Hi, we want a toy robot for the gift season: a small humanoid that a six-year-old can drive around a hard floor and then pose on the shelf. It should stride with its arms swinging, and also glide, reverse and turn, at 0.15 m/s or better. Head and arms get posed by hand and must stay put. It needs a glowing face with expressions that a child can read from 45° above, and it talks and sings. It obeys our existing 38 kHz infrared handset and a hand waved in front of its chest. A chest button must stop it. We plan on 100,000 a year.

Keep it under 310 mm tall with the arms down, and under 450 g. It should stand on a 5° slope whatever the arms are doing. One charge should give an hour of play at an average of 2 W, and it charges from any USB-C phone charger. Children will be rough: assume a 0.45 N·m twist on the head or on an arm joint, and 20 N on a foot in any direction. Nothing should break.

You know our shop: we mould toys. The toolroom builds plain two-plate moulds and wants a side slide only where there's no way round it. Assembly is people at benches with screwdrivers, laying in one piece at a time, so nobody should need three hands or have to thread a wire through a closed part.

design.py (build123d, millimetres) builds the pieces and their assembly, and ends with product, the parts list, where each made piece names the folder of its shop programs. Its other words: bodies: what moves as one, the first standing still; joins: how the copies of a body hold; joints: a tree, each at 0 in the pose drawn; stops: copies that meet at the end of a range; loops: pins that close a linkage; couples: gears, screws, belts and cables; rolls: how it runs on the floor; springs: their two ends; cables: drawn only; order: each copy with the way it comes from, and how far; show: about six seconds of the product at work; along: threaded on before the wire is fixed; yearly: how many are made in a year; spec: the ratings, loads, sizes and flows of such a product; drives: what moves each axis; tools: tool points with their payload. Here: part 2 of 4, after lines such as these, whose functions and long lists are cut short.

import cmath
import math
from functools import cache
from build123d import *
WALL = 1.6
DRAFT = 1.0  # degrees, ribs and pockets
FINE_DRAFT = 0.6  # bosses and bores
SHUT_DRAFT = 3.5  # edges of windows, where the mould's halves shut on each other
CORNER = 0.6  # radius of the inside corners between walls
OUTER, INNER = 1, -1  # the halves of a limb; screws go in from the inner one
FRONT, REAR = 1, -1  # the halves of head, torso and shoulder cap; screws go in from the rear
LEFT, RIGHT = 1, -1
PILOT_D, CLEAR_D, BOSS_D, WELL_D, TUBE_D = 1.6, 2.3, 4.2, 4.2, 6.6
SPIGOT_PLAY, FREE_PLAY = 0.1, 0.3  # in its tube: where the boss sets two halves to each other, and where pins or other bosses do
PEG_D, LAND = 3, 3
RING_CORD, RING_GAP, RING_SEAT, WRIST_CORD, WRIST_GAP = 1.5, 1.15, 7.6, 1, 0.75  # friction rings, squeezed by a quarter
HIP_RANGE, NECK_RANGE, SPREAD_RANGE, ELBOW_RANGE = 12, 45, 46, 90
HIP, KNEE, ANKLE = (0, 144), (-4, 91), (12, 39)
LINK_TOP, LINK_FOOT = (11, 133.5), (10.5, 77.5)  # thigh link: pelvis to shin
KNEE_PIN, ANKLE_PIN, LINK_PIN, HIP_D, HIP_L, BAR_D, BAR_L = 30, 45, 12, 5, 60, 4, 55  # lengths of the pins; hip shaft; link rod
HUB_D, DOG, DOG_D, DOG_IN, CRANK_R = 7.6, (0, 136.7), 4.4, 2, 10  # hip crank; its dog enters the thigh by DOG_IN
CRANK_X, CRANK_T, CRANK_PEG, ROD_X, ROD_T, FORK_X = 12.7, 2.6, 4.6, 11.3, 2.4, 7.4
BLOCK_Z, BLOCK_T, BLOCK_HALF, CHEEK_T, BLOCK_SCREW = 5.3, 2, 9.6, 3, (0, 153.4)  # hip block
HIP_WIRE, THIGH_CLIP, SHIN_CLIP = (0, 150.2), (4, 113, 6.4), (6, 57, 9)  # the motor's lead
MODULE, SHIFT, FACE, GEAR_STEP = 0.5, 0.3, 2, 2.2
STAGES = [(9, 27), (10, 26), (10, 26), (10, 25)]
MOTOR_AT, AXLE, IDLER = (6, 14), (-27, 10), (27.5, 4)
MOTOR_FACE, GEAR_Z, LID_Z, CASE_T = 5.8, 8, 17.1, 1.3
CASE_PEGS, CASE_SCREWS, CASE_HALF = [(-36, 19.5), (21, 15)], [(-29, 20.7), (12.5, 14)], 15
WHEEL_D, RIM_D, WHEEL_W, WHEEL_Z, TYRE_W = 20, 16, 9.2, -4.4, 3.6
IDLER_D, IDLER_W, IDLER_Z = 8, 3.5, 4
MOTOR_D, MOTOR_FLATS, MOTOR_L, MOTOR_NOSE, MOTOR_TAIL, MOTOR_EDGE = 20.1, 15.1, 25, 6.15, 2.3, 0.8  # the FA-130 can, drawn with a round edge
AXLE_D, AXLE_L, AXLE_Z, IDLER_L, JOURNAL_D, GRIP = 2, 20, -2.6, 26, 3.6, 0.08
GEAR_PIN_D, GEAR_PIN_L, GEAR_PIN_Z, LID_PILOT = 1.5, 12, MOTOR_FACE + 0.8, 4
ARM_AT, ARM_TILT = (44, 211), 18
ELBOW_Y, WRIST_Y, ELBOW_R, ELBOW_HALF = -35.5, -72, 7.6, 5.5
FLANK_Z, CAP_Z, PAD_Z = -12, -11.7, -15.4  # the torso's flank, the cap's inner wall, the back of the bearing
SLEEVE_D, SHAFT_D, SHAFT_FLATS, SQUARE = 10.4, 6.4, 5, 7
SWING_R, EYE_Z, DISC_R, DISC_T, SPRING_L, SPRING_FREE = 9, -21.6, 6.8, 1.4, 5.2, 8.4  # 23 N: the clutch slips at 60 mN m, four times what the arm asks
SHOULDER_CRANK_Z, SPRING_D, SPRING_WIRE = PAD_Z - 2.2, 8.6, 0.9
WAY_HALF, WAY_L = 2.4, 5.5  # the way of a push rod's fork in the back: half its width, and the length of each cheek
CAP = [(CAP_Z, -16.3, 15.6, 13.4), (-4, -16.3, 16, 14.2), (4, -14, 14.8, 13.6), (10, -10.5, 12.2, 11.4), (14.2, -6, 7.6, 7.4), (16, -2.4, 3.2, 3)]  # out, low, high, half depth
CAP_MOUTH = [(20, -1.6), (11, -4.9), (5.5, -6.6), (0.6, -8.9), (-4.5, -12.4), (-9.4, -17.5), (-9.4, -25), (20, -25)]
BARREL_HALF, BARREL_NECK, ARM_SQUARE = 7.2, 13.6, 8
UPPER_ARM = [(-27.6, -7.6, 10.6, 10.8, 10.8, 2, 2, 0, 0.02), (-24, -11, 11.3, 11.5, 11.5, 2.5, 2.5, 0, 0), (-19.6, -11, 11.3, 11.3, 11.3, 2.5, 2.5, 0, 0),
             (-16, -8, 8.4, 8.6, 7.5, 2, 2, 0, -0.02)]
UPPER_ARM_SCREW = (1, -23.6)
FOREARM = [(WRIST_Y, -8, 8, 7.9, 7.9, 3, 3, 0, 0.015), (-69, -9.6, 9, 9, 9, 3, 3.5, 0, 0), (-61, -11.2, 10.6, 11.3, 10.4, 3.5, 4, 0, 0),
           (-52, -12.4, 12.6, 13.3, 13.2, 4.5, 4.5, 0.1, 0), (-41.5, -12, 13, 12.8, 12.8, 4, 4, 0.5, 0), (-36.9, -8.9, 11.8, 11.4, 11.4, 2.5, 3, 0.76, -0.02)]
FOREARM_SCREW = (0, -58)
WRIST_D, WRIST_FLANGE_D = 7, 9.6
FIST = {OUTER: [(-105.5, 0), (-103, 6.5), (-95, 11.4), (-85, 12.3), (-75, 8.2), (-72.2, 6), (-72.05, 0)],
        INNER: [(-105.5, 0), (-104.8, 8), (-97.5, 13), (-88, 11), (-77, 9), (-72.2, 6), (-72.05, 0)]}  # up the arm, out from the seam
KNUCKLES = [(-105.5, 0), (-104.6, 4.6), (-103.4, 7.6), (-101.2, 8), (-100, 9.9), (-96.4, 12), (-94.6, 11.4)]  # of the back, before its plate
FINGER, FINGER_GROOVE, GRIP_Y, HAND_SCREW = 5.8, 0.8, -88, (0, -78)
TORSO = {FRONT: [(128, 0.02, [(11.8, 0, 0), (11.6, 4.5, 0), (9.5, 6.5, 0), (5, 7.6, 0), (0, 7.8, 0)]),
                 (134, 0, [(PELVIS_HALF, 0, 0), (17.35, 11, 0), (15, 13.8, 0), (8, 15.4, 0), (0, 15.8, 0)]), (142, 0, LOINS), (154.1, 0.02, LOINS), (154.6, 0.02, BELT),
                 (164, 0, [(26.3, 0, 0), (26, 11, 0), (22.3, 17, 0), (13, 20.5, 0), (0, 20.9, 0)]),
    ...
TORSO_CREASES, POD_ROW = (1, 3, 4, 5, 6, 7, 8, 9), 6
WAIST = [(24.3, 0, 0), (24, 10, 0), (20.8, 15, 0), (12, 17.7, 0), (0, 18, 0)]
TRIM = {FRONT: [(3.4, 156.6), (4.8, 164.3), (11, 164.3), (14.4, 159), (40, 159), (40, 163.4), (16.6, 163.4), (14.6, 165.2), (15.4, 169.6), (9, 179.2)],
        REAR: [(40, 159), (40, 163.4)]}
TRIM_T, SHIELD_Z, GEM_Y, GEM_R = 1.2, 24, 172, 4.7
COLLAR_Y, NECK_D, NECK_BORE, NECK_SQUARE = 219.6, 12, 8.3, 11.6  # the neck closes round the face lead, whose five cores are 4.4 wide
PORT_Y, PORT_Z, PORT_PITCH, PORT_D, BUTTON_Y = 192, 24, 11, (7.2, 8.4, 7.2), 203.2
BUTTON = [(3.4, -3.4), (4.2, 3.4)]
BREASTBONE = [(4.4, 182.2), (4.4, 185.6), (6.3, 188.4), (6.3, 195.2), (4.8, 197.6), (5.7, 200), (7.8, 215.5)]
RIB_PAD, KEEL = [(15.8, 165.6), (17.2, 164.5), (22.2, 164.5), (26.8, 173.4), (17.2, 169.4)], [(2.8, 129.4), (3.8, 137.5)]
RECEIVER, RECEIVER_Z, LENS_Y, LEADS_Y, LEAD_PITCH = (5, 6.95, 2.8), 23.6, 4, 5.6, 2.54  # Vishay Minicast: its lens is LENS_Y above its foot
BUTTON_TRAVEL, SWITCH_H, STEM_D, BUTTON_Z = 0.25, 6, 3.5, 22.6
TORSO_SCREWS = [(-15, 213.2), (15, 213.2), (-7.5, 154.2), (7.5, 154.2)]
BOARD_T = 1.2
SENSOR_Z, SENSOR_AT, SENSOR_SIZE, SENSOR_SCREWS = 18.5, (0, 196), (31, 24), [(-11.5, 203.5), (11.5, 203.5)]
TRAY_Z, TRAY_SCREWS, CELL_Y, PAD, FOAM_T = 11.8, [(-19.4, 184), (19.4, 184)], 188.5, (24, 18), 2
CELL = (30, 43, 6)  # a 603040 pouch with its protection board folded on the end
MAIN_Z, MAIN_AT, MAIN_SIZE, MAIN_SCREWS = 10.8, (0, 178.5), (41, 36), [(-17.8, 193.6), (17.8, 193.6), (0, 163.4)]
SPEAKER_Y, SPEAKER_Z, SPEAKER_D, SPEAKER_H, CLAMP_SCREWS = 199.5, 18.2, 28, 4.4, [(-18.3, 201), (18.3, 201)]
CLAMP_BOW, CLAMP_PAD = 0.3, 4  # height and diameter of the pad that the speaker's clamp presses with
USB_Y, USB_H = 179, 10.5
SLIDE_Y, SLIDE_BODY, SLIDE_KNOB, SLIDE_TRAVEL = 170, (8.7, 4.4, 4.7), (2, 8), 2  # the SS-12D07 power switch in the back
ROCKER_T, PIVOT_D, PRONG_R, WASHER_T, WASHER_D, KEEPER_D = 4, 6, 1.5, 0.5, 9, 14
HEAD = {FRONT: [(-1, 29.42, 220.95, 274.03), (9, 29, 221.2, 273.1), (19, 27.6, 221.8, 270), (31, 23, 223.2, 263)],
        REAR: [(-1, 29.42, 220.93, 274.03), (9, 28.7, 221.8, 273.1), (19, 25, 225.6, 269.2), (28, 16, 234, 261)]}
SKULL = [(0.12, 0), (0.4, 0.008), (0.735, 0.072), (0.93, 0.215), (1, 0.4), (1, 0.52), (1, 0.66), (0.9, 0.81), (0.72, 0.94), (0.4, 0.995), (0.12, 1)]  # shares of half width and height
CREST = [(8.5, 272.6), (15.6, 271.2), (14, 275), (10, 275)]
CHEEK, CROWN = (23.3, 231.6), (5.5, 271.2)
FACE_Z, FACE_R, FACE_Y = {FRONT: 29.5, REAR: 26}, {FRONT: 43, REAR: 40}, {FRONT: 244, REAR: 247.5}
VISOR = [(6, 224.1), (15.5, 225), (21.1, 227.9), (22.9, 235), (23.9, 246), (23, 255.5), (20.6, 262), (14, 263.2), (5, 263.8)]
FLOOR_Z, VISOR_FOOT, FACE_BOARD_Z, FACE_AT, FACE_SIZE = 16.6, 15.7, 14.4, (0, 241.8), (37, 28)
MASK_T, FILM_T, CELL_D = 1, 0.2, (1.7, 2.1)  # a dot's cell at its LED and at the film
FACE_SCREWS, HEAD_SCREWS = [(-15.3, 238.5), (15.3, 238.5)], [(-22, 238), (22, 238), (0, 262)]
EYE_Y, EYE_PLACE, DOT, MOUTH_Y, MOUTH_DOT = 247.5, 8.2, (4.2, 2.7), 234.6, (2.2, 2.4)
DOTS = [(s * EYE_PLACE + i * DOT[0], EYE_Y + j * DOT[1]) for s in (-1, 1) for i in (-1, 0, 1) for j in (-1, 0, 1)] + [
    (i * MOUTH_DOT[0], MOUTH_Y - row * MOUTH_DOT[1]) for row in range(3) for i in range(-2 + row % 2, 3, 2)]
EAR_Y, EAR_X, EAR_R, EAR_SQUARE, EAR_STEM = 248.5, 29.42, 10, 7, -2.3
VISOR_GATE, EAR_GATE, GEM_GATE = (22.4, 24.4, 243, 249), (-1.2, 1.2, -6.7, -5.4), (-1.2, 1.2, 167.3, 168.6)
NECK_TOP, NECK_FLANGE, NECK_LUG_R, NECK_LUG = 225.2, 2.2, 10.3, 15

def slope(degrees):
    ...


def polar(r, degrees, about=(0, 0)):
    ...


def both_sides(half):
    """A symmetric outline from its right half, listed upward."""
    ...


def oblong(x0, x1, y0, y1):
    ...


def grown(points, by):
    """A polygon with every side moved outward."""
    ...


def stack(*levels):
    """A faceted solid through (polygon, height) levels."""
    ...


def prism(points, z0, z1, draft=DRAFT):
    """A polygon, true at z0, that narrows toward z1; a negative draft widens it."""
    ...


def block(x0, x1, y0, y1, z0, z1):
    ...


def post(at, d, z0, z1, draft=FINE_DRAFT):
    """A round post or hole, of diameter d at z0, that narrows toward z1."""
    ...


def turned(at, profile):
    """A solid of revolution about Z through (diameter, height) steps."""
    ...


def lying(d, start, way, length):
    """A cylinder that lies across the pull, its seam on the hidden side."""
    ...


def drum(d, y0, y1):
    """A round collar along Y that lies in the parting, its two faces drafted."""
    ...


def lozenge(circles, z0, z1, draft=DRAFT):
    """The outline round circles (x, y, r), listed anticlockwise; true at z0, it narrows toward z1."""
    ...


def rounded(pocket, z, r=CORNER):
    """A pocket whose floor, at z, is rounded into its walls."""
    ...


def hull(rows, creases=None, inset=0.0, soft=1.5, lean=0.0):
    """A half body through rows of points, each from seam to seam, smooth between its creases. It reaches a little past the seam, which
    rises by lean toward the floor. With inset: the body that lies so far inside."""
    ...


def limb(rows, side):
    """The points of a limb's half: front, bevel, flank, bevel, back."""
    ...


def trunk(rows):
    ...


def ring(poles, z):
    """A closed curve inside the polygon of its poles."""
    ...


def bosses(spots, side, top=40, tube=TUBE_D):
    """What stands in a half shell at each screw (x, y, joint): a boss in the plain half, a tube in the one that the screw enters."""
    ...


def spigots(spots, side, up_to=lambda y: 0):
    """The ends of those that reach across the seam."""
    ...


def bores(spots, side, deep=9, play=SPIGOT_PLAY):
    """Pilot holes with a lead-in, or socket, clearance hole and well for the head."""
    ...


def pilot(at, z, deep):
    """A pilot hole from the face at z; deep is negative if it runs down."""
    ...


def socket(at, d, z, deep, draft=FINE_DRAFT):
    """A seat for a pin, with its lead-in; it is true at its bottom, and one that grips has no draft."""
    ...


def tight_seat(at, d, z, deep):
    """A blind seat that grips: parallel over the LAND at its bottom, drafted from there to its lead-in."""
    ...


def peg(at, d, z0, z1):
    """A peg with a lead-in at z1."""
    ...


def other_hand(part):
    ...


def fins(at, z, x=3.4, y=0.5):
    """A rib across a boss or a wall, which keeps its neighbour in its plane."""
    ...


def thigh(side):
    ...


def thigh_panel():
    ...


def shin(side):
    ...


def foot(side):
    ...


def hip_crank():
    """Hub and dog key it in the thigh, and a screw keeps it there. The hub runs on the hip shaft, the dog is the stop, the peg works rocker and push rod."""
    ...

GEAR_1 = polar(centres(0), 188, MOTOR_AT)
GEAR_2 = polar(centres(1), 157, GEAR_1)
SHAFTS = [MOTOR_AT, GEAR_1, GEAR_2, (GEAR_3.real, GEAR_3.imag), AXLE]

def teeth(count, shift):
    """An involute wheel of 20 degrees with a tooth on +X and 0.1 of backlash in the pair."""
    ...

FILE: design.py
def make_axle_gear():
    """The axle is pressed to the bottom of its bore; its closed end is the journal in the lid."""
    deep = AXLE_Z + AXLE_L - GEAR_Z - 3 * GEAR_STEP
    with BuildPart() as gear:
        extrude(teeth(STAGES[3][1], -SHIFT), FACE)
        add([post((0, 0), JOURNAL_D, 1, -3, 0), peg((0, 0), JOURNAL_D, 1, deep + 1.2)])
        add(socket((0, 0), AXLE_D - GRIP, -3, deep + 3, 0), mode=Mode.SUBTRACT)
    return gear.part


def gear_well(more):
    return [(*AXLE, 7 + more), (*GEAR_1, 7.6 + more), (*CASE_SCREWS[1], 2.1 + more), (*GEAR_2, 7.3 + more), (*CASE_SCREWS[0], 2.1 + more)]


def motor_can(more, z0, z1, draft=0):
    """The outline of a 130 motor, grown by more."""
    flat = MOTOR_FLATS / 2 + more
    return (post(MOTOR_AT, MOTOR_D + 2 * more, z0, z1, draft) & prism(oblong(-20, 30, MOTOR_AT[1] - flat, MOTOR_AT[1] + flat), z0, z1, draft)).solid()


def make_gear_case():
    floor = MOTOR_FACE + CASE_T
    with BuildPart() as case:
        add(lozenge(gear_well(1.3), MOTOR_FACE, LID_Z, FINE_DRAFT))
        add([motor_can(1.4, MOTOR_FACE, end, DRAFT) for end in (floor, MOTOR_FACE - 9)])
        fillet(case.edges(Select.NEW).filter_by_position(Axis.Z, floor - 0.01, floor + 0.01), CORNER)  # the cradle's end into the gear well
        add([lozenge([(*CASE_PEGS[0], 2.6), (*CASE_SCREWS[0], 2.2)], MOTOR_FACE, floor), lozenge([(*CASE_PEGS[1], 2.6), (13, 14, 3.5)], MOTOR_FACE, floor)])
        add([rounded(lozenge(gear_well(0), floor, LID_Z + 1, -FINE_DRAFT), floor), rounded(motor_can(0.06, MOTOR_FACE, -10, -FINE_DRAFT), MOTOR_FACE)], mode=Mode.SUBTRACT)
        levels = [GEAR_Z + k * GEAR_STEP - 0.15 for k in range(3)] + [GEAR_Z + 3 * GEAR_STEP - 3.05]  # the first gear's seat stands 0.35 above the motor's nose
        seats = [post(at, d, z, floor - 0.5, -FINE_DRAFT) for at, d, z in zip(SHAFTS[1:], (3.4, 3.4, 3.4, 4.4), levels)]
        pegs = [peg(at, PEG_D + 2 * abs(end - floor + 0.5) * slope(FINE_DRAFT), floor - 0.5, end) for at in CASE_PEGS for end in (CASE_HALF, -CASE_HALF)]
        add(seats + pegs + [post(at, LID_PILOT + 2, LID_Z, floor - 0.5, -FINE_DRAFT) for at in CASE_SCREWS] + [post(AXLE, 4.4, floor - 0.5, WHEEL_Z + WHEEL_W + 0.25)])
        add([block(MOTOR_AT[0] + x - 0.6, MOTOR_AT[0] + x + 0.6, *sorted((MOTOR_AT[1] + s * (MOTOR_FLATS - GRIP) / 2, MOTOR_AT[1] + s * 8.1)), MOTOR_FACE - 8, MOTOR_FACE) for x in (-4, 4) for s in (-1, 1)])  # ribs that grip the motor
        holes = [socket(at, GEAR_PIN_D + 0.02, z, GEAR_PIN_Z - z) for at, z in zip(SHAFTS[1:4], levels)] + [socket(AXLE, AXLE_D + 0.12, levels[3], -7)]
        holes += [hole for at in CASE_SCREWS for hole in (socket(at, LID_PILOT + 0.05, LID_Z, -1.3), pilot(at, LID_Z - 1.3, -7.5))]
        add(holes + [post(MOTOR_AT, MOTOR_NOSE + 0.1, 0, floor + 1, 0)], mode=Mode.SUBTRACT)
    return case.part


def make_gear_lid():
    """Two pilots centre it on the case; each gear pin enters it by 1.8 at least."""
    levels, end = [GEAR_Z + (k + 1) * GEAR_STEP + FACE + 0.1 for k in range(3)], GEAR_PIN_Z + GEAR_PIN_L + 0.15
    with BuildPart() as lid:
        add(lozenge(gear_well(1.2), LID_Z, LID_Z + CASE_T, 0))
        add([post(at, 3.4, z, LID_Z + 0.5, -FINE_DRAFT) for at, z in zip(SHAFTS[1:4], levels)] + [post(at, 3.6, LID_Z + 0.5, end + 0.9) for at in SHAFTS[1:4]])
        add([peg(at, LID_PILOT, LID_Z + 0.5, LID_Z - 1.2) for at in CASE_SCREWS])
        holes = [socket(at, GEAR_PIN_D + 0.05, z, end - z, 0) for at, z in zip(SHAFTS[1:4], levels)] + [post(at, CLEAR_D, LID_Z - 2, LID_Z + 2, 0) for at in CASE_SCREWS]
        add(holes + [socket(AXLE, JOURNAL_D + 0.1, LID_Z, 2, 0)], mode=Mode.SUBTRACT)
    return lid.part


def make_wheel():
    """A twin wheel: a tyre is pushed on from each side up to the flange, and the axle to the bottom of the bore, which leaves 0.25 to the case."""
    low, high, bottom = TYRE_W, WHEEL_W - TYRE_W, AXLE_Z - WHEEL_Z
    with BuildPart() as wheel:
        add(turned((0, 0), [(RIM_D - 0.6, 0), (RIM_D, 0.3), (RIM_D + 0.1, low), (RIM_D + 1.6, low), (RIM_D + 1.5, high), (RIM_D + 0.1, high), (RIM_D, WHEEL_W - 0.3), (RIM_D - 0.6, WHEEL_W)]))
        add([post((0, 0), RIM_D - 2.6, high - 0.2, WHEEL_W + 1, -DRAFT), post((0, 0), RIM_D - 2.6, low + 0.2, -1, -DRAFT)], mode=Mode.SUBTRACT)
        add([post((0, 0), 4.8, high - 0.5, WHEEL_W), post((0, 0), 4.8, low + 0.5, bottom - 1.4)])
        fillet(wheel.edges().filter_by(GeomType.CIRCLE).filter_by_position(Axis.Z, low + 0.1, high - 0.1), CORNER)  # the web into rim and hub
        add(tight_seat((0, 0), AXLE_D - GRIP, WHEEL_W, bottom - WHEEL_W), mode=Mode.SUBTRACT)
    return wheel.part


def make_tyre():
    with BuildPart() as tyre:
        add(turned((0, 0), [(WHEEL_D, 0), (WHEEL_D, TYRE_W - 0.6), (WHEEL_D - 1, TYRE_W)]))
        Cylinder(RIM_D / 2 - 0.15, 20, mode=Mode.SUBTRACT)  # stretched over the rim
    return tyre.part


def make_idler():
    """It runs free on its axle, hub to hub with its twin, between the foot's two bearings."""
    with BuildPart() as idler:
        add(turned((0, 0), [(4.2, -IDLER_Z), (4.4, 0), (IDLER_D, 0), (IDLER_D, IDLER_W - 0.6), (IDLER_D - 1, IDLER_W)]))
        add([socket((0, 0), AXLE_D + 0.12, z, -z, FINE_DRAFT) for z in (-IDLER_Z, IDLER_W)], mode=Mode.SUBTRACT)
    return idler.part


# ---- Arms

UPPER_ARM_SPOTS = [(*UPPER_ARM_SCREW, 0)]
FOREARM_SPOTS = [(*FOREARM_SCREW, 0), (0, ELBOW_Y, -ELBOW_HALF - RING_GAP)]
HAND_SPOTS = [(*HAND_SCREW, 0)]
CAP_SPOTS = [(0, 0, -BARREL_HALF - RING_GAP)]
ARM_TOP = UPPER_ARM[-1][0]
DISC_Z = SHOULDER_CRANK_Z - DISC_T
SHAFT_END = DISC_Z - SPRING_L


def make_shoulder_shaft():
    """Its square sits in the cap; the spring draws its flange, the cap's wall and the crank's sleeve together."""
    with BuildPart() as shaft:
        add(post((0, 0), 13, CAP_Z + WALL, CAP_Z + WALL + 1.5, 0))
        add(block(-SQUARE / 2, SQUARE / 2, -SQUARE / 2, SQUARE / 2, CAP_Z + 0.2, CAP_Z + WALL + 0.5))
        add(peg((0, 0), SHAFT_D, CAP_Z + 1, SHAFT_END))
        add([prism(oblong(-4, 4, *sorted((s * SHAFT_FLATS / 2, s * 5))), SHOULDER_CRANK_Z + 0.6, SHAFT_END - 1, -FINE_DRAFT) for s in (-1, 1)], mode=Mode.SUBTRACT)
        add([post((0, 0), 3, CAP_Z + 4, SHOULDER_CRANK_Z + 1.6), pilot((0, 0), SHAFT_END, 7)], mode=Mode.SUBTRACT)
    return shaft.part


@cache
def shoulder_crank():
    """Its sleeve lies in the torso's half bearings; the clutch disc bears round its recess. It has no stop, so a forced arm slips and spares the push rod."""
    with BuildPart() as crank:
        with BuildSketch(Plane.XY.offset(SHOULDER_CRANK_Z)):
            Circle(8.4)
            SlotCenterPoint((SWING_R / 2, 0), (SWING_R, 0), 4.6)
        extrude(amount=2)
        add([post((0, 0), SLEEVE_D, SHOULDER_CRANK_Z + 1, CAP_Z), peg((SWING_R, 0), PEG_D + 0.05, SHOULDER_CRANK_Z + 1, EYE_Z - 2.8)])
        add([socket((0, 0), SHAFT_D + 0.15, CAP_Z, -8), post((0, 0), 2 * DISC_R - 2.8, SHOULDER_CRANK_Z - 1, SHOULDER_CRANK_Z + 0.3)], mode=Mode.SUBTRACT)
    return crank.part


def make_clutch_disc():
    with BuildPart() as disc:
        with BuildSketch() as bore:
            Circle(SHAFT_D / 2 + 0.1)
            Rectangle(SHAFT_D + 1, SHAFT_FLATS + 0.15, mode=Mode.INTERSECT)
        with BuildSketch():
            Circle(DISC_R)
            add(bore.sketch, mode=Mode.SUBTRACT)
        extrude(disc.pending_faces[-1], amount=DISC_T / 2, both=True)
    return disc.part


EYE_X, EYE_UP = polar(EYE_Z, ARM_TILT, ARM_AT)
FORK_R, THROAT = 3.8, [(5, -2.3), (3.45, -0.2), (3.45, 0.2), (5, 2.3)]  # the fork's width through its thickness
ROD_ENDS = (HIP[0] - CRANK_R, HIP[1]), (SWING_R, EYE_UP)


@cache
def push_rod():
    """Cranked to pass the waist; its upper end is a fork that leans with the shoulder. It drops over the shoulder crank's peg, between clutch disc and keeper washer,
    and a guide in the back keeps it there."""
    low, high = ROD_ENDS
    bends = [(low[1] - 5, ROD_X), (low[1] + 10.5, ROD_X), (low[1] + 27, 20.4), *[(high[1] + up, EYE_X - up * slope(ARM_TILT)) for up in (-8, 5)]]
    with BuildPart() as rod:
        with BuildSketch():
            SlotCenterPoint(((low[0] + high[0]) / 2, (low[1] + high[1]) / 2), high, 3.4)
            for end, r in ((low, 3.7), (high, FORK_R)):
                with Locations(end):
                    Circle(r)
        extrude(amount=30)
        with BuildSketch(Plane.YZ):
            Polygon(*[(y, z - ROD_T / 2) for y, z in bends], *[(y, z + ROD_T / 2) for y, z in bends[::-1]], align=None)
        extrude(amount=20, both=True, mode=Mode.INTERSECT)
        mouth = Face(Wire.make_polygon([(high[0], high[1] + s * w / 2, EYE_X + z) for s in (1, -1) for w, z in THROAT[::s]]))
        add([socket(low, CRANK_PEG + 0.15, ROD_X + ROD_T / 2, -3, 0), turned(high, [(w, EYE_X + z) for w, z in THROAT]), Solid.extrude(mouth, (-6, 0, 0))], mode=Mode.SUBTRACT)
    return rod.part


@cache
def cap(side):
    """Half of a shoulder cap, X out along the shoulder's axis. The connector's neck stops on a rib when the arm hangs, and on the mouth when it is spread."""
    arch = [(1, 0), (0.96, 0.42), (0.74, 0.82), (0.3, 1)]
    rows = [[(x + (0.012 * (x == CAP_Z) - 0.03 * (x == CAP[-1][0])) * h * z, (low + high) / 2 + s * y * (high - low) / 2, h * z) for s, run in ((-1, arch), (1, arch[::-1])) for y, z in run] for x, low, high, h in CAP]
    with BuildPart() as room:
        add(hull(rows, (), WALL - 0.1, 9))
        add(bosses(CAP_SPOTS, side, tube=RING_SEAT) + [prism(oblong(CAP_Z, -BARREL_NECK / 2 - 0.03, -12.6, -11.2), -2, 20, -FINE_DRAFT)], mode=Mode.SUBTRACT)
        if side == FRONT:
            add([fins((0, 0), BARREL_HALF, 5.5), fins((0, 0), BARREL_HALF, 0.5, 5.5)], mode=Mode.SUBTRACT)
    with BuildPart() as half:
        add(hull(rows, (), 0, 9))
        add(prism(oblong(CAP_Z + 2.6, CAP_Z + 3.4, -9, 25), -2, 20, -FINE_DRAFT) - hull(rows, (), 0.35, 9), mode=Mode.SUBTRACT)  # a groove sets off its rim
        add([room.part, prism(CAP_MOUTH, -2, 20, -2)], mode=Mode.SUBTRACT)
        split(bisect_by=Plane.XY)
        if side == FRONT:
            add(spigots(CAP_SPOTS, side))
        add(bores(CAP_SPOTS, side, 11) + [prism(oblong(CAP_Z - 2, CAP_Z + 3, -SQUARE / 2 - 0.07, SQUARE / 2 + 0.07), -1, SQUARE / 2 + 0.05, FINE_DRAFT)], mode=Mode.SUBTRACT)
    return half.part


@cache
def connector():
    """Half of the black link between cap and upper arm, X out along the shoulder's axis; its hub carries the friction ring's push from wall to wall."""
    egg = [(0, 0, 8.1), (3.3, -1.5, 6.9)]
    key_top, key_end = ARM_TOP + 0.1, ARM_TOP - WALL - 0.15
    with BuildPart() as room:
        add([lozenge([(x, y, r - 1.5) for x, y, r in egg], -2, BARREL_HALF - 1.5, 2), lying(BARREL_NECK - 3, (0, key_top + 1.4, 0), (0, 1, 0), -key_top - 4)])
        add(post((0, 0), RING_SEAT - 0.2, -3, BARREL_HALF, -FINE_DRAFT), mode=Mode.SUBTRACT)
    with BuildPart() as half:
        add([lozenge(egg, -2, BARREL_HALF, 2), drum(BARREL_NECK, key_top, -3)])
        add([prism(oblong(-ARM_SQUARE / 2, ARM_SQUARE / 2, key_end - 0.5, key_top + 0.5), -1, ARM_SQUARE / 2, FINE_DRAFT), prism(oblong(-6, 6, key_end - 1.4, key_end), -1, 6, FINE_DRAFT)])
        add([room.part, prism(oblong(-2.2, 2.2, key_end - 3, key_top + 2), -2, 2.4)], mode=Mode.SUBTRACT)
        split(bisect_by=Plane.XY)
        add(post((0, 0), BOSS_D + 0.45, -1, BARREL_HALF + 1, -FINE_DRAFT), mode=Mode.SUBTRACT)
    return half.part

@cache
def upper_arm(side):
    rows, elbow = limb(UPPER_ARM, side), (0, ELBOW_Y)
    with BuildPart() as room:
        add(hull(rows, None, WALL))
        add(bosses(UPPER_ARM_SPOTS, side) + [prism(oblong(UPPER_ARM_SCREW[0] - 1.7, UPPER_ARM_SCREW[0] + 1.7, -28, UPPER_ARM_SCREW[1]), 0.2, 12, -FINE_DRAFT)] * (side == OUTER), mode=Mode.SUBTRACT)
    with BuildPart() as pockets:  # the elbow's tongue is a hub and a rim with six spokes
        add(post(elbow, 2 * (ELBOW_R - WALL), -2, ELBOW_HALF - WALL, DRAFT))
        add(post(elbow, RING_SEAT - 0.4, -3, ELBOW_HALF, -FINE_DRAFT), mode=Mode.SUBTRACT)
        add([Pos(*elbow) * Rot(0, 0, a) * fins((0, 0), -3, ELBOW_R) for a in (0, 60, 120)], mode=Mode.SUBTRACT)
    with BuildPart() as half:
        add([hull(rows), post(elbow, 2 * ELBOW_R, -1, ELBOW_HALF, DRAFT), prism([(-3.6, ELBOW_Y + 3), (7, ELBOW_Y + 1), (7.4, -27), (-3.6, -27)], -1, ELBOW_HALF)])
        add([room.part, pockets.part], mode=Mode.SUBTRACT)
        split(bisect_by=Plane.XY)
        if side == OUTER:
            add(spigots(UPPER_ARM_SPOTS, side))
        key = prism(oblong(-ARM_SQUARE / 2 - 0.07, ARM_SQUARE / 2 + 0.07, ARM_TOP - 2.5, ARM_TOP + 1), -1, ARM_SQUARE / 2 + 0.05, FINE_DRAFT)
        add(bores(UPPER_ARM_SPOTS, side, 10) + [key, socket(elbow, BOSS_D + 0.35, ELBOW_HALF, -ELBOW_HALF - 1)], mode=Mode.SUBTRACT)
    return half.part


@cache
def forearm(side):
    rows, elbow, ear, top = limb(FOREARM, side), (0, ELBOW_Y), ELBOW_HALF + (0.02 if side == OUTER else 0.3), 13.2
    with BuildPart() as room:
        add(hull(rows[:1] + rows[2:], (2, 3), WALL))
        add(bosses(FOREARM_SPOTS, side) + [post(elbow, 2 * ELBOW_R + 0.3, ear, 20, -DRAFT)], mode=Mode.SUBTRACT)
    with BuildPart() as pocket:
        add(post(elbow, 2 * (ELBOW_R - WALL), ear - 1, top - 1.8, DRAFT))
        add(bosses(FOREARM_SPOTS[1:], side, tube=RING_SEAT), mode=Mode.SUBTRACT)
    with BuildPart() as half:
        add([hull(rows, (1, 3, 4)), prism([(-9.4, -68), (-8.4, -68), (-10.8, -55.5), (-12.7, -55.5), (-10.9, -66.5)], -0.5, 5.6, 3)])  # a raised plate on its front
        add(prism([(-3.6, -68), (3, -68), (4.4, -62), (3, -53.5), (-4.6, -53.5), (-5.4, -62)], 6, 16, -3) - hull(rows, (1, 3, 4), 0.45), mode=Mode.SUBTRACT)  # a scoop in its flank
        add(room.part, mode=Mode.SUBTRACT)
        split(bisect_by=Plane.XY)
        add([prism([(-14, -46), (-6, -45.4), (9.3, -44), (9.3, -25), (-14, -25)], -1, ear) & post(elbow, 2 * ELBOW_R + 3.8, ear, -1, -SHUT_DRAFT), lying(WRIST_D + 0.25, (0, WRIST_Y - 1, 0), (0, 1, 0), 4)], mode=Mode.SUBTRACT)
        add(turned(elbow, [(2 * ELBOW_R, ear), (2 * ELBOW_R - 0.3, top - 1.2), (2 * ELBOW_R - 2.4, top)]))
        if side == OUTER:
            add(spigots(FOREARM_SPOTS, side, lambda y: ear * (y == ELBOW_Y)))
        add(pocket.part, mode=Mode.SUBTRACT)
        add(bores(FOREARM_SPOTS, side, 11), mode=Mode.SUBTRACT)
    return half.part


def fist_rows(side, grooved):
    """Across the four fingers; between them and at both ends the section draws in."""
    def row(x, less, all_round=0.0, fall=0.0):
        net = []
        for y, z in KNUCKLES + FIST[side][3:] if grooved and side == OUTER else FIST[side]:
            toward = (complex(GRIP_Y, 0) - complex(y, z)) / abs(complex(GRIP_Y - y, z)) * (less * (y <= (GRIP_Y if side == INNER else KNUCKLES[3][0])) + all_round * (y < WRIST_Y - 1))
            net.append((x + fall * (z + toward.imag), y + toward.real, z + toward.imag))
        return net
    rows = [row(-2 * FINGER, 0, 1.5, 0.03), row(1.6 - 2 * FINGER, 0)]
    for k in (-1, 0, 1) * grooved:
        rows += [row(k * FINGER - 0.7, 0), row(k * FINGER, FINGER_GROOVE), row(k * FINGER + 0.7, 0)]
    return rows + [row(2 * FINGER - 1.6, 0), row(2 * FINGER, 0, 1.5, -0.03)]


@cache
def fist(side):
    """Back or palm of the fist, with half of the wrist's flanged peg; the palm carries the thumb."""
    grip = [(-5, -1), (-4.2, 3), (-0.5, 7), (2.5, 6), (4.2, -1)] if side == INNER else [(-5, -1), (-3, 1.2), (2.5, 1.2), (4.2, -1)]
    tunnel = Solid.extrude(Face(Wire.make_polygon([(-20, GRIP_Y + y, z) for y, z in grip])), (40, 0, 0))
    thumb, plain = [(-11, -75), (-14, -79), (-13.6, -88), (-11, -93.5), (-6, -93), (-5, -86), (-5.6, -76.5)], fist_rows(side, False)
    flange, ball = WRIST_Y + WALL + WRIST_GAP, [(-12.1, -79.3), (-11.8, -87.6), (-10, -91.4), (-7.4, -91), (-7, -85), (-8, -79.3)]
    with BuildPart() as room:
        add(hull([plain[0], plain[-1]], None, WALL + 0.2, 1.2))
        if side == INNER:
            add(prism(ball, -2, 11.4, 2))  # cores the thumb
        add(bosses(HAND_SPOTS, side), mode=Mode.SUBTRACT)
    with BuildPart() as half:
        add([hull(fist_rows(side, True), None, 0, 1.2), drum(WRIST_D, WRIST_Y - 1, flange + 0.5), drum(WRIST_FLANGE_D, flange, flange + 1.4)])
        if side == INNER:
            add(stack((thumb, -0.8), (grown(thumb, -0.7), 9), (grown(thumb, -1.2), 12.2), (grown(thumb, -2.2), 13.4)))
        add([room.part, tunnel, lying(WRIST_D - 3, (0, WRIST_Y - 2.2, 0), (0, 1, 0), 8)], mode=Mode.SUBTRACT)
        split(bisect_by=Plane.XY)
        if side == OUTER:
            add(spigots(HAND_SPOTS, side))
        add(bores(HAND_SPOTS, side, 8.5), mode=Mode.SUBTRACT)
    return half.part


@cache
def hand_plate():
    """The white guard on the back of the hand."""
    plain = fist_rows(OUTER, False)
    with BuildPart() as plate:
        add(hull(plain, None, -1.3, 1.2))
        add(prism(both_sides([(5, -89.3), (11, -86.8), (15, -84.3), (15, -72.3)]), 1.5, 16, 3), mode=Mode.INTERSECT)
        add(hull(plain, None, -0.1, 1.2), mode=Mode.SUBTRACT)
    return plate.part


# ---- Torso

TORSO_SPOTS = [(x, y, 0) for x, y in TORSO_SCREWS]
ROCKER_Z = CRANK_R + ROCKER_T / 2 + 0.1  # the end of the rocker's post
POCKET_Z = WAIST[-1][1]


def waist(more):
    return hull(trunk([(150, 0, WAIST), (185, 0, WAIST)]), None, -more, 4)


def shoulder_axis(hand):
    """A shoulder's frame in the torso: Z out along its axis."""
    return Plane((hand * ARM_AT[0], ARM_AT[1], 0), x_dir=(0, 0, -1), z_dir=(hand * polar(1, ARM_TILT)[0], polar(1, ARM_TILT)[1], 0))


def on_shoulder(hand, out, up):
    x, y = polar(up, ARM_TILT + 90, polar(out, ARM_TILT, ARM_AT))
    return hand * x, y


def collar(less):
    return prism(grown(both_sides([(18, COLLAR_Y), (27, COLLAR_Y + 4.4), (27, 235)]), less), -2, 30, -FINE_DRAFT)


def fork_guide(hand):
    """A Z-shaped rib in the back: its web keeps the push rod's fork on the peg, and its two cheeks, with their lead-ins, keep the fork from sliding along it."""
    top, floor = SWING_R + PEG_D / 2 + 0.4, SWING_R + FORK_R + 0.3
    half = [(WAY_HALF - 0.2, -0.5), (WAY_HALF - 0.2, -WAY_L), (WAY_HALF + 1, -WAY_L), (WAY_HALF + 1, 0.5)]
    flank = [(WAY_HALF + 0.6, top - 0.1), (WAY_HALF, top + 0.5), (WAY_HALF - 0.03, floor)]
    rib = prism([(hand * (EYE_X + s * x), EYE_UP + s * y) for s in (1, -1) for x, y in half], top, 25, -FINE_DRAFT)
    channel = Face(Wire.make_polygon([(hand * EYE_X + s * x, EYE_UP - 2 * WAY_L, z) for s in (1, -1) for x, z in flank[::s]]))
    return rib - Solid.extrude(channel, (0, 4 * WAY_L, 0))


@cache
def torso(side):
    rows, trim = trunk(TORSO[side]), both_sides(TRIM[side])
    with BuildPart() as room:
        add(hull(rows[:POD_ROW] + rows[POD_ROW + 1:], (1, 3, 4, 5, 6, 7, 8), WALL, 4))
        add(collar(WALL), mode=Mode.SUBTRACT)
        lining = both_sides([(4.9, 155.4), (13, 157.5), (40, 157.5), (40, 165), (16.4, 165.4), (17, 170), (10, 180.7)]) if side == FRONT else grown(trim, 1.5)
        add(prism(lining, -2, 32, -FINE_DRAFT) - waist(-WALL), mode=Mode.SUBTRACT)
        if side == FRONT:
            fillet(room.edges(Select.NEW).filter_by_position(Axis.Y, 165, 185), CORNER)  # the chest into the wall round the shield
        inside = bosses(TORSO_SPOTS, side) + [prism([on_shoulder(h, z, y) for z, y in oblong(PAD_Z, FLANK_Z - 0.6, -8, 8)], -2, 22, -FINE_DRAFT) for h in (LEFT, RIGHT)]
        if side == FRONT:
            inside += [post(at, BOSS_D, SENSOR_Z, 32, -FINE_DRAFT) for at in SENSOR_SCREWS] + [post(at, BOSS_D, TRAY_Z, 32, -FINE_DRAFT) for at in TRAY_SCREWS]
            inside += [post(BLOCK_SCREW, BOSS_D, BLOCK_Z + BLOCK_T - 0.7, 25, -FINE_DRAFT)]
            inside += [prism([(x, BUTTON_Y + y) for x, y in grown(both_sides(BUTTON), 1.3)], BUTTON_Z + 1.3, 32, -DRAFT)]
            inside += [prism(oblong(x - 0.6, x + 0.6, 129, 135), BLOCK_Z + BLOCK_T, 20, -FINE_DRAFT) for x in (-7, 7)]  # the hip block rests on these
        else:
            inside += [post(at, BOSS_D, SPEAKER_Z - SPEAKER_H, 32, -FINE_DRAFT) for at in CLAMP_SCREWS]
            inside += [fork_guide(h) for h in (LEFT, RIGHT)]
            inside += [turned((0, SPEAKER_Y), [(SPEAKER_D + 2.4, SPEAKER_Z - 1.5), (SPEAKER_D + 2.8, 30)]) - turned((0, SPEAKER_Y), [
                (SPEAKER_D + 0.6, SPEAKER_Z - 2), (SPEAKER_D + 0.2, SPEAKER_Z), (SPEAKER_D - 1.6, SPEAKER_Z), (SPEAKER_D - 2, 31)])]
            inside += [prism(oblong(-7.8, 7.8, USB_Y - 4.8, USB_Y + 6.4), MAIN_Z + USB_H - 1.3, 30, -DRAFT)]
        add(inside, mode=Mode.SUBTRACT)
    with BuildPart() as half:
        add(hull(rows, TORSO_CREASES, 0, 4))
        if side == FRONT:
            add([hull(rows[POD_ROW + 2:], (1,), -0.5, 4) & prism(both_sides(BREASTBONE), 15, 32, 2), hull(rows[:3], None, -0.4, 4) & prism(both_sides(KEEL), 5, 22, 2)])
            add([hull(rows[POD_ROW - 1:POD_ROW + 1], None, -0.5, 4) & prism([(h * x, y) for x, y in RIB_PAD], 13, 26, 1) for h in (LEFT, RIGHT)])
            buckle = both_sides([(7.6, 147), (10.8, 151), (16, 151.4), (16.5, 156), (11, 164), (5, 164), (3.6, 156.4)])
            apron = both_sides([(6.6, 136.5), (12.4, 141.8), (12.4, 151)])
            add([stack((buckle, 15.5), (grown(buckle, -0.2), 20.4), (grown(buckle, -1.2), 21.5)), stack((apron, 15.6), (grown(apron, -0.3), 19), (grown(apron, -1.1), 19.9))])
            add(prism(both_sides([(2.6, 152.4), (4, 155.2)]), 20.9, 23, -20), mode=Mode.SUBTRACT)  # a notch in the buckle
        add([collar(0), prism(trim, -2, 32, -FINE_DRAFT) - waist(0), room.part], mode=Mode.SUBTRACT)
        split(bisect_by=Plane.XY)
        stop = math.dist(HIP, DOG) * math.sin(math.radians(HIP_RANGE)) + DOG_D / 2
        notches = [shoulder_axis(h) * post((0, 0), SLEEVE_D + 0.2, PAD_Z - 1, FLANK_Z + 1, 0) for h in (LEFT, RIGHT)]
        notches += [lying(HUB_D + 0.2, (-25, HIP[1], 0), (1, 0, 0), 50)] + [prism(oblong(*sorted((h * 14, h * 25)), HIP_WIRE[1] - 1, HIP_WIRE[1] + 1.2), -1, 2.4) for h in (LEFT, RIGHT)]
        notches += [prism(oblong(*sorted((h * 12.2, h * 25)), DOG[1] - 3.2, DOG[1] + 2.5), -1, stop) for h in (LEFT, RIGHT)]
        notches += [prism(oblong(-NECK_SQUARE / 2 - 0.08, NECK_SQUARE / 2 + 0.08, COLLAR_Y - 3, COLLAR_Y + 1), -1, NECK_SQUARE / 2 + 0.05, SHUT_DRAFT)]
        if side == FRONT:
            add(spigots(TORSO_SPOTS, side))
            holes = [pilot(at, SENSOR_Z, 5.6) for at in SENSOR_SCREWS] + [pilot(at, TRAY_Z, 8) for at in TRAY_SCREWS] + [pilot(BLOCK_SCREW, BLOCK_Z + BLOCK_T - 0.7, 10)]
            holes += [turned((0, PORT_Y), [(PORT_D[1], 27.7), (PORT_D[1] + 3, 29.2)]), ports(0.15, 32, PORT_Z), prism([(x, BUTTON_Y + y) for x, y in grown(both_sides(BUTTON), 0.2)], SENSOR_Z, 32, -DRAFT), post((0, GEM_Y), CLEAR_D, 10, 20, 0)]
        else:
            notches += [prism(oblong(*sorted((h * 10, h * 25)), LINK_TOP[1] - BAR_D / 2 + 0.1, LINK_TOP[1] + BAR_D / 2 - 0.1), LINK_TOP[0] + BAR_D / 2, -1, -SHUT_DRAFT) for h in (LEFT, RIGHT)]
            holes = [prism(grown(oblong(-SLIDE_TRAVEL, SLIDE_TRAVEL, SLIDE_Y - 1, SLIDE_Y + 1), 0.6), 16, 30, -DRAFT)] + [pilot(at, SPEAKER_Z - SPEAKER_H, 5.6) for at in CLAMP_SCREWS]
            holes += [lozenge([(s * w, SPEAKER_Y + y, 0.7) for s in (-1, 1)], SPEAKER_Z + 0.5, 30, -DRAFT) for y, w in ((-7, 6), (-3.5, 9), (0, 10), (3.5, 9), (7, 6))]  # grille
            holes += [lozenge([(s * 2.85, USB_Y, 1.8) for s in (-1, 1)], 16, 30, -DRAFT)]  # USB-C opening, 9.3 x 3.6
            holes += [lozenge([(s * 2.9, USB_Y, 3.5) for s in (-1, 1)], MAIN_Z + USB_H, 30, -DRAFT)]  # recess for a USB-C plug's grip of 12.35 x 6.5
        add(notches, mode=Mode.SUBTRACT)
        add(holes + bores(TORSO_SPOTS[:2], side, 11) + bores(TORSO_SPOTS[2:], side, 11, FREE_PLAY), mode=Mode.SUBTRACT)
    return half.part


def ports(more, z0, z1):
    """The three sensor ports and the bar between them."""
    tubes = [post((k * PORT_PITCH, PORT_Y), d + 2 * more, z0, z1, FINE_DRAFT) for k, d in zip((-1, 0, 1), PORT_D)]
    return prism(oblong(-PORT_PITCH, PORT_PITCH, PORT_Y - 0.7 - more, PORT_Y + 0.7 + more), z0, z1 - 0.4 * (z1 > z0), FINE_DRAFT).fuse(*tubes).solid()


def make_torso_front():
    return torso(FRONT)


def make_torso_rear():
    return torso(REAR)


def make_sensor_holder():
    """Clamped between the chest and the sensor board; its tubes keep the emitters' light from the receiver, which lies in a pocket with its lens in the middle port."""
    pocket = grown(oblong(-LEAD_PITCH - 0.25, LEAD_PITCH + 0.25, PORT_Y - LEADS_Y - 0.25, PORT_Y + RECEIVER[1] - LENS_Y), 0.4)
    hollow = prism(pocket, RECEIVER_Z + 0.1, SENSOR_Z - 1, -FINE_DRAFT)
    with BuildPart() as holder:
        add([ports(0.2, PORT_Z, SENSOR_Z), prism(grown(pocket, 1.3), PORT_Z + 0.7, SENSOR_Z, FINE_DRAFT)])
        add(lozenge([(s * (PORT_PITCH - 1), PORT_Y, 5.2) for s in (-1, 1)], PORT_Z - 0.6, PORT_Z + 0.7, 0))
        fillet(holder.edges(Select.NEW).filter_by(Plane.XY), CORNER - 0.1)
        add(ports(0, PORT_Z, 29.2))
        fillet(holder.edges(Select.NEW).filter_by(Plane.XY), CORNER - 0.2)  # small enough for the holes in the chest
        add([turned((s * PORT_PITCH, PORT_Y), [(5.35, SENSOR_Z - 1), (5.1, 27.5), (PORT_D[0] - 2, 29.3)]) for s in (-1, 1)], mode=Mode.SUBTRACT)
        add([hollow.fillet(CORNER, hollow.edges().sort_by(Axis.Z)[4:]), turned((0, PORT_Y), [(4.4, RECEIVER_Z - 1), (4.4, RECEIVER_Z + 0.6), (PORT_D[1] - 2, 29.3)])], mode=Mode.SUBTRACT)
    return holder.part


def make_chest_button():
    """A cap that lies free over the switch's stem; its flange, 0.3 clear of the chest, keeps it captive without pressing the switch."""
    floor, outline = SENSOR_Z + SWITCH_H, both_sides(BUTTON)
    with BuildPart() as button:
        add(stack((outline, BUTTON_Z + 0.5), (grown(outline, -0.1), 28), (grown(outline, -0.8), 28.6)))
        add(prism(grown(outline, 0.9), BUTTON_Z, BUTTON_Z + 1))
        add([socket((0, 0), STEM_D + 0.3, BUTTON_Z, floor - BUTTON_Z), post((0, 0), 2.4, floor, 27)], mode=Mode.SUBTRACT)
    return button.part


def hexagon(r):
    return [polar(r, 60 * k, (0, GEM_Y)) for k in range(6)]


@cache
def waist_trim(side):
    """The black band in the waist's groove; the front one rises into a shield that holds the hexagon."""
    outline = grown(both_sides(TRIM[side]), -0.15)
    with BuildPart() as trim:
        add(waist(TRIM_T + 0.05))
        add(prism(outline, 0.05, 30, FINE_DRAFT), mode=Mode.INTERSECT)
        if side == FRONT:
            plate = both_sides([(4.2, 165.4), (7.6, 169), (14.4, 170.4), (8.8, 178.85)])
            add([stack((plate, POCKET_Z), (grown(plate, -0.3), SHIELD_Z - 1), (grown(plate, -0.9), SHIELD_Z)), prism(both_sides([(2.8, 157.4), (4.2, 167)]), POCKET_Z, 20.6, 4)])
            add(prism(both_sides([(3.4, 166.5), (6.8, 170), (6.4, 171.2)]), SHIELD_Z - 0.3, SHIELD_Z + 0.7, 20))  # a lip under the hexagon
            add([prism(grown(plate, -1.6), POCKET_Z - 1, SHIELD_Z - 2), prism(hexagon(GEM_R + 0.1), SHIELD_Z - 0.8, SHIELD_Z + 1, -2), post((0, GEM_Y), BOSS_D + 0.4, 15, 25, 0)], mode=Mode.SUBTRACT)
            add(prism(oblong(*GEM_GATE), SHIELD_Z - 0.05, SHIELD_Z - 2.5, -SHUT_DRAFT), mode=Mode.SUBTRACT)
        add(waist(0.05), mode=Mode.SUBTRACT)
    return trim.part


def make_front_trim():
    return waist_trim(FRONT)


def make_rear_trim():
    return waist_trim(REAR)


def make_hexagon():
    with BuildPart() as gem:
        add(stack((hexagon(GEM_R), SHIELD_Z - 0.8), (hexagon(GEM_R - 0.1), SHIELD_Z + 1.2), (hexagon(GEM_R - 1), SHIELD_Z + 2)))
        add(post((0, GEM_Y), BOSS_D, POCKET_Z + 0.05, SHIELD_Z, -FINE_DRAFT))
        add(pilot((0, GEM_Y), POCKET_Z + 0.05, 6), mode=Mode.SUBTRACT)
    return gem.part


def make_cell_tray():
    """Its posts carry the main board, so every lead is plugged in while the back is off."""
    x, y0, y1, floor = CELL[0] / 2 + 0.3, CELL_Y - CELL[1] / 2 - 0.3, CELL_Y + CELL[1] / 2 + 0.3, TRAY_Z - BOARD_T
    with BuildPart() as tray:
        add([prism(oblong(-x - 1.3, x + 1.3, y0 - 1.3, y1 - 3), TRAY_Z, TRAY_Z - 5.5), lozenge([(*at, 2.6) for at in TRAY_SCREWS], TRAY_Z, floor)])
        add([turned(at, [(5.6, TRAY_Z), (BOSS_D + 0.2, BOARD_T - MAIN_Z)]) for at in MAIN_SCREWS])
        pocket = prism(oblong(-x, x, y0, y1 + 9), floor, -MAIN_Z, -FINE_DRAFT)
        add(pocket.fillet(CORNER, pocket.edges().sort_by(Axis.Z)[4:]), mode=Mode.SUBTRACT)
        add([post(at, CLEAR_D, 10, 15, 0) for at in TRAY_SCREWS] + [hole for at in MAIN_SCREWS for hole in (pilot(at, BOARD_T - MAIN_Z, 7), post(at, 2.8, TRAY_Z + 0.1, -1, DRAFT))], mode=Mode.SUBTRACT)
    return tray.part


def make_speaker_clamp():
    """A strap, drawn unbent: screwed down, it bows by the height of its pad, and presses the speaker on its seat. With a pad on each face it goes in either way up."""
    with BuildPart() as clamp:
        with BuildSketch(Plane.XY.offset(SPEAKER_Z - SPEAKER_H)):
            SlotCenterPoint((0, CLAMP_SCREWS[0][1]), CLAMP_SCREWS[0], 5.6)
            with Locations(*CLAMP_SCREWS):
                Circle(CLEAR_D / 2, mode=Mode.SUBTRACT)
        extrude(amount=-1.5)
        with Locations(*clamp.faces().filter_by(Plane.XY)):
            add(post((0, 0), CLAMP_PAD, 0, CLAMP_BOW, 45))
    return clamp.part


# ---- Head

HEAD_SPOTS = [(x, y, 0) for x, y in HEAD_SCREWS]
NECK_FLOOR = NECK_TOP - 1.2  # the face in the head that the friction ring lies on


def ball(side, less):
    return Pos(0, FACE_Y[side], FACE_Z[side] - FACE_R[side]) * Solid.make_sphere(FACE_R[side] - less, Plane((0, 0, 0), x_dir=(0, 0, -1), z_dir=(0, 1, 0)))


def skull(side, less):
    """The head's half as a run of rings, each given by the poles of a closed curve; it is flat at the ears."""
    rings = []
    for depth, half, chin, crown in HEAD[side]:
        inset = less * (1 + max(depth, 0) / 90)
        low, high, w = chin + inset * (1 + (side == FRONT) * max(depth, 0) / 25), crown - inset, half - inset
        rings.append(ring(both_sides([(x * w, low + y * (high - low)) for x, y in SKULL]), depth - less / 8 * (depth < 0)))
    return Solid.make_loft(rings)


def window(less, z0, z1, draft=-DRAFT):
    return Solid.make_loft([ring(grown(both_sides(VISOR), -less - (z - z0) * slope(draft)), z) for z in (z0, z1)], ruled=True)


@cache
def head(side):
    with BuildPart() as room:
        add(skull(side, WALL))
        add(block(-40, 40, 200, 300, -5, FLOOR_Z - WALL) if side == FRONT else ball(side, WALL), mode=Mode.INTERSECT)
        inside = bosses(HEAD_SPOTS, side) + [prism(oblong(-14, 14, 215, NECK_FLOOR), -2, 22, -FINE_DRAFT)]
        inside += [prism(oblong(*sorted((s * (EAR_X + EAR_STEM + 0.1), s * 35)), EAR_Y - 5, EAR_Y + 5), -2, 22, -FINE_DRAFT) for s in (-1, 1)]  # seats of the ears' washers
        if side == FRONT:
            add(prism(both_sides([(10, 265.2), (7, 267.8)]), FLOOR_Z - 3, 19, 3))
            inside += [post(at, TUBE_D - 0.2, FACE_BOARD_Z, 20, -FINE_DRAFT) for at in FACE_SCREWS]
        else:
            x = NECK_LUG_R * math.sin(math.radians(NECK_RANGE + NECK_LUG))
            inside += [prism(oblong(*sorted((s * x, s * (x + 2.6))), 220, NECK_TOP + NECK_FLANGE + 0.3), 1.5, 22, -FINE_DRAFT) for s in (-1, 1)]  # stops of the neck
        add(inside, mode=Mode.SUBTRACT)
    with BuildPart() as half:
        add(skull(side, 0))
        add(ball(side, 0), mode=Mode.INTERSECT)
        add([stack(*[([(s * x, y - drop) for x, y in grown(CREST, -less)], z) for z, drop, less in ((-0.8, 0, 0), (7, 0.7, 0.15), (14, 3.4, 0.8))]) for s in (-1, 1)])
        if side == FRONT:
            add([turned((s * CHEEK[0], CHEEK[1]), [(4.4, 6), (4.2, 15), (3.4, 16.2), (1.6, 17)]) for s in (-1, 1)])  # a stud on each cheek
            add(prism(oblong(-CROWN[0], CROWN[0], CROWN[1], 280), 3, 22, -2) - skull(side, 0.5), mode=Mode.SUBTRACT)  # a hollow between the crests
        add([room.part] + [window(0, FLOOR_Z, 32)] * (side == FRONT), mode=Mode.SUBTRACT)
        split(bisect_by=Plane.XY)
        holes = bores(HEAD_SPOTS, side, 11) + [lying(NECK_D + 0.2, (0, 218, 0), (0, 1, 0), NECK_FLOOR - 217.5)]
        holes += [prism(oblong(*sorted((s * 25.5, s * 32)), EAR_Y - EAR_SQUARE / 2 - 0.08, EAR_Y + EAR_SQUARE / 2 + 0.08), -1, EAR_SQUARE / 2 + 0.05, FINE_DRAFT) for s in (-1, 1)]
        if side == FRONT:
            add(spigots(HEAD_SPOTS, side))
            holes += [prism(oblong(*VISOR_GATE), FLOOR_Z + 3.3, FLOOR_Z - 2.5, -SHUT_DRAFT)]
            holes += [turned(at, [(CLEAR_D, 10), (CLEAR_D, VISOR_FOOT), (BOSS_D + 0.15, VISOR_FOOT), (BOSS_D + 0.3, FLOOR_Z + 1)]) for at in FACE_SCREWS] + [prism(grown(field, 0.15), FLOOR_Z - 2.5, FLOOR_Z + 0.1) for field in dot_fields()]
        add(holes, mode=Mode.SUBTRACT)
    return half.part


def dot_fields():
    eye_w, mouth_w = EYE_PLACE + DOT[0] + 2.2, 2 * MOUTH_DOT[0] + 2.2
    return [oblong(-eye_w, eye_w, EYE_Y - DOT[1] - 2, EYE_Y + DOT[1] + 2), oblong(-mouth_w, mouth_w, MOUTH_Y - 2 * MOUTH_DOT[1] - 2, MOUTH_Y + 2)]


def make_head_front():
    return head(FRONT)


def make_head_rear():
    return head(REAR)


def make_visor():
    with BuildPart() as room:
        add(window(1.6, FLOOR_Z - 1, 32, DRAFT))
        add(ball(FRONT, 1.4), mode=Mode.INTERSECT)
        add([post(at, BOSS_D, VISOR_FOOT, 32, -FINE_DRAFT) for at in FACE_SCREWS], mode=Mode.SUBTRACT)
    with BuildPart() as visor:
        add(window(0.1, FLOOR_Z + MASK_T + FILM_T, 32, FINE_DRAFT))
        add(ball(FRONT, -0.1), mode=Mode.INTERSECT)
        add(room.part, mode=Mode.SUBTRACT)
        add([post(at, BOSS_D, VISOR_FOOT, FLOOR_Z + 2, -FINE_DRAFT) for at in FACE_SCREWS])
        add([pilot(at, VISOR_FOOT, 7.4) for at in FACE_SCREWS], mode=Mode.SUBTRACT)
    return visor.part


def make_face_mask():
    """A black plate under the visor, with a short flared cell for each dot."""
    back = FACE_BOARD_Z + 1
    with BuildPart() as mask:
        extrude(Face(ring(grown(both_sides(VISOR), -0.15), FLOOR_Z)), MASK_T, dir=(0, 0, 1))
        add([prism(grown(field, -0.1), FLOOR_Z + 0.5, back) for field in dot_fields()])
        add([turned(at, [(CELL_D[0], back), (CELL_D[1], FLOOR_Z + MASK_T)]) for at in DOTS] + [post(at, BOSS_D + 0.3, FACE_BOARD_Z, 20, 0) for at in FACE_SCREWS], mode=Mode.SUBTRACT)
    return mask.part


FILM, FILM_HOLE = grown(both_sides(VISOR), -1), BOSS_D + 0.3


def make_diffuser():
    """Opal film between mask and visor. Each cell lights a dot on it, which is seen from 60 degrees above or aside."""
    with BuildPart() as film:
        with BuildSketch():
            Polygon(*FILM, align=None)
            with Locations(*FACE_SCREWS):
                Circle(FILM_HOLE / 2, mode=Mode.SUBTRACT)
        extrude(amount=FILM_T)
    return film.part


def make_ear_ring():
    """Z runs out from the flat of the head; the square stem sits in a notch of both shells."""
    spike = [(8, -2.4), (12.6, -0.5), (12.6, 0.5), (8, 2.4)]
    with BuildPart() as ring:
        add(turned((0, 0), [(2 * EAR_R, 0), (2 * EAR_R - 0.1, 1.5), (2 * EAR_R - 5, 3.7), (12.4, 3.7), (12.2, 2)]))
        add(post((0, 0), 13, -1, 0.5), mode=Mode.SUBTRACT)  # relief over the shells' gate marks
        add(prism(oblong(*EAR_GATE), 2.8, -1, -SHUT_DRAFT), mode=Mode.SUBTRACT)
        add([Rot(0, 0, a) * stack((spike, 0), ([(8, -1.2), (11.6, -0.3), (11.6, 0.3), (8, 1.2)], 1.8)) for a in (42, 138, 222, 318)])
        add(block(-EAR_SQUARE / 2, EAR_SQUARE / 2, -EAR_SQUARE / 2, EAR_SQUARE / 2, EAR_STEM, 1))
        Cylinder(BOSS_D / 2 + 0.1, 12, mode=Mode.SUBTRACT)
    return ring.part


def make_ear_centre():
    with BuildPart() as centre:
        with BuildSketch(Plane.XZ):
            with BuildLine():
                Polyline((0, 4.7), (0, EAR_STEM + 0.05), (BOSS_D / 2 - 0.03, EAR_STEM + 0.05), (BOSS_D / 2, 2), (6, 2), (5.95, 3.6))
                TangentArc((0, 4.7), (5.95, 3.6), tangent=(1, 0))
            make_face()
        revolve(axis=Axis.Z)
        add(pilot((0, 0), EAR_STEM + 0.05, 5.9), mode=Mode.SUBTRACT)
    return centre.part

def neck(side):
    """Half of the neck, which closes round the face lead. Its square keys it in the torso; the head turns on it, and the rear half's lug meets two ribs there."""
    under, top = COLLAR_Y - WALL - 0.15, NECK_TOP + NECK_FLANGE
    tip = polar(NECK_LUG_R, NECK_LUG)
    with BuildPart() as half:
        add([drum(NECK_D, COLLAR_Y + 0.5, NECK_TOP + 0.5), drum(16, COLLAR_Y + 0.06, COLLAR_Y + 1.36), drum(15.4, NECK_TOP, top)])
        add([prism(oblong(-NECK_SQUARE / 2, NECK_SQUARE / 2, under - 0.8, COLLAR_Y + 0.8), -1, NECK_SQUARE / 2, SHUT_DRAFT), prism(oblong(-8, 8, under - 1.4, under), -1, 7.5, FINE_DRAFT)])
        if side == REAR:
            add(prism(oblong(-tip[1], tip[1], NECK_TOP + 0.12, top - 0.12), 6.5, tip[0], FINE_DRAFT))
        add(lying(NECK_BORE, (0, COLLAR_Y - 8, 0), (0, 1, 0), 20), mode=Mode.SUBTRACT)
        split(bisect_by=Plane.XY)
    return half.part


def make_neck_front():
    return neck(FRONT)


def make_neck_rear():
    return neck(REAR)


# ---- Left and right

def make_left_thigh_outer():
    return thigh(OUTER)


def make_left_thigh_inner():
    return other_hand(thigh(INNER))


def make_right_thigh_outer():
    return other_hand(thigh(OUTER))


def make_right_thigh_inner():
    return thigh(INNER)


def make_left_shin_outer():
    return shin(OUTER)


def make_left_shin_inner():
    return other_hand(shin(INNER))


def make_right_shin_outer():
    return other_hand(shin(OUTER))


def make_right_shin_inner():
    return shin(INNER)


def make_left_foot_outer():
    return foot(OUTER)


def make_left_foot_inner():
    return other_hand(foot(INNER))


def make_right_foot_outer():
    return other_hand(foot(OUTER))


def make_right_foot_inner():
    return foot(INNER)


def make_left_upper_arm_outer():
    return upper_arm(OUTER)


def make_left_upper_arm_inner():
    return other_hand(upper_arm(INNER))


def make_right_upper_arm_outer():
    return other_hand(upper_arm(OUTER))


def make_right_upper_arm_inner():
    return upper_arm(INNER)


def make_left_forearm_outer():
    return forearm(OUTER)


def make_left_forearm_inner():
    return other_hand(forearm(INNER))


def make_right_forearm_outer():
    return other_hand(forearm(OUTER))


def make_right_forearm_inner():
    return forearm(INNER)


def make_left_fist_back():
    return fist(OUTER)


def make_left_fist_palm():
    return other_hand(fist(INNER))


def make_right_fist_back():
    return other_hand(fist(OUTER))


def make_right_fist_palm():
    return fist(INNER)


def make_left_cap_front():
    return cap(FRONT)


def make_left_cap_rear():
    return other_hand(cap(REAR))


def make_right_cap_front():
    return other_hand(cap(FRONT))


def make_right_cap_rear():
    return cap(REAR)


def make_left_thigh_panel():
    return thigh_panel()


def make_right_thigh_panel():
    return other_hand(thigh_panel())


def make_left_hip_crank():
    return hip_crank()


def make_right_hip_crank():
    return other_hand(hip_crank())


def make_left_push_rod():
    return push_rod()


def make_right_push_rod():
    return other_hand(push_rod())


def make_left_shoulder_crank():
    return shoulder_crank()


def make_right_shoulder_crank():
    return other_hand(shoulder_crank())


def make_connector_a():
    return connector()


def make_connector_b():
    return other_hand(connector())


def make_hand_plate():
    return hand_plate()


# ---- Boards, clutch spring and cell pad

def board(size, at, screws):
    with BuildPart() as plate:
        with BuildSketch():
            RectangleRounded(*size, 2)
            with Locations(*[(x - at[0], y - at[1]) for x, y in screws]):
                Circle(1.1, mode=Mode.SUBTRACT)
        extrude(amount=BOARD_T)
    return plate.part


def make_main_board():
    return board(MAIN_SIZE, MAIN_AT, MAIN_SCREWS)


def make_sensor_board():
    return board(SENSOR_SIZE, SENSOR_AT, SENSOR_SCREWS)


def make_face_board():
    return board(FACE_SIZE, FACE_AT, FACE_SCREWS)


def make_clutch_spring():
    with BuildPart() as spring:
        with BuildSketch():
            Circle(SPRING_D / 2)
            Circle(SPRING_D / 2 - SPRING_WIRE, mode=Mode.SUBTRACT)
        extrude(amount=SPRING_L)
    return spring.part


def make_cell_pad():
    with BuildPart() as pad:
        Box(*PAD, FOAM_T, align=(Align.CENTER, Align.CENTER, Align.MIN))
    return pad.part


# ---- Bought parts

def make_pin(d, length):
    with BuildPart() as pin:
        add(turned((0, 0), [(0.8 * d, 0), (d, 0.1 * d), (d, length - 0.1 * d), (0.8 * d, length)]))
    return pin.part


def make_screw(length):
    with BuildPart() as screw:
        add(turned((0, 0), [(0.4, -length), (2, 1.6 - length), (2, 0), (3.8, 0), (3.8, 0.95), (2.6, 1.65)]))
        add([block(-a, a, -b, b, 0.8, 2) for a, b in ((1, 0.25), (0.25, 1))], mode=Mode.SUBTRACT)
    return screw.part


def make_washer(d):
    with BuildPart() as washer:
        add(post((0, 0), d, 0, WASHER_T, 0))
        Cylinder(1.1, 3, mode=Mode.SUBTRACT)
    return washer.part
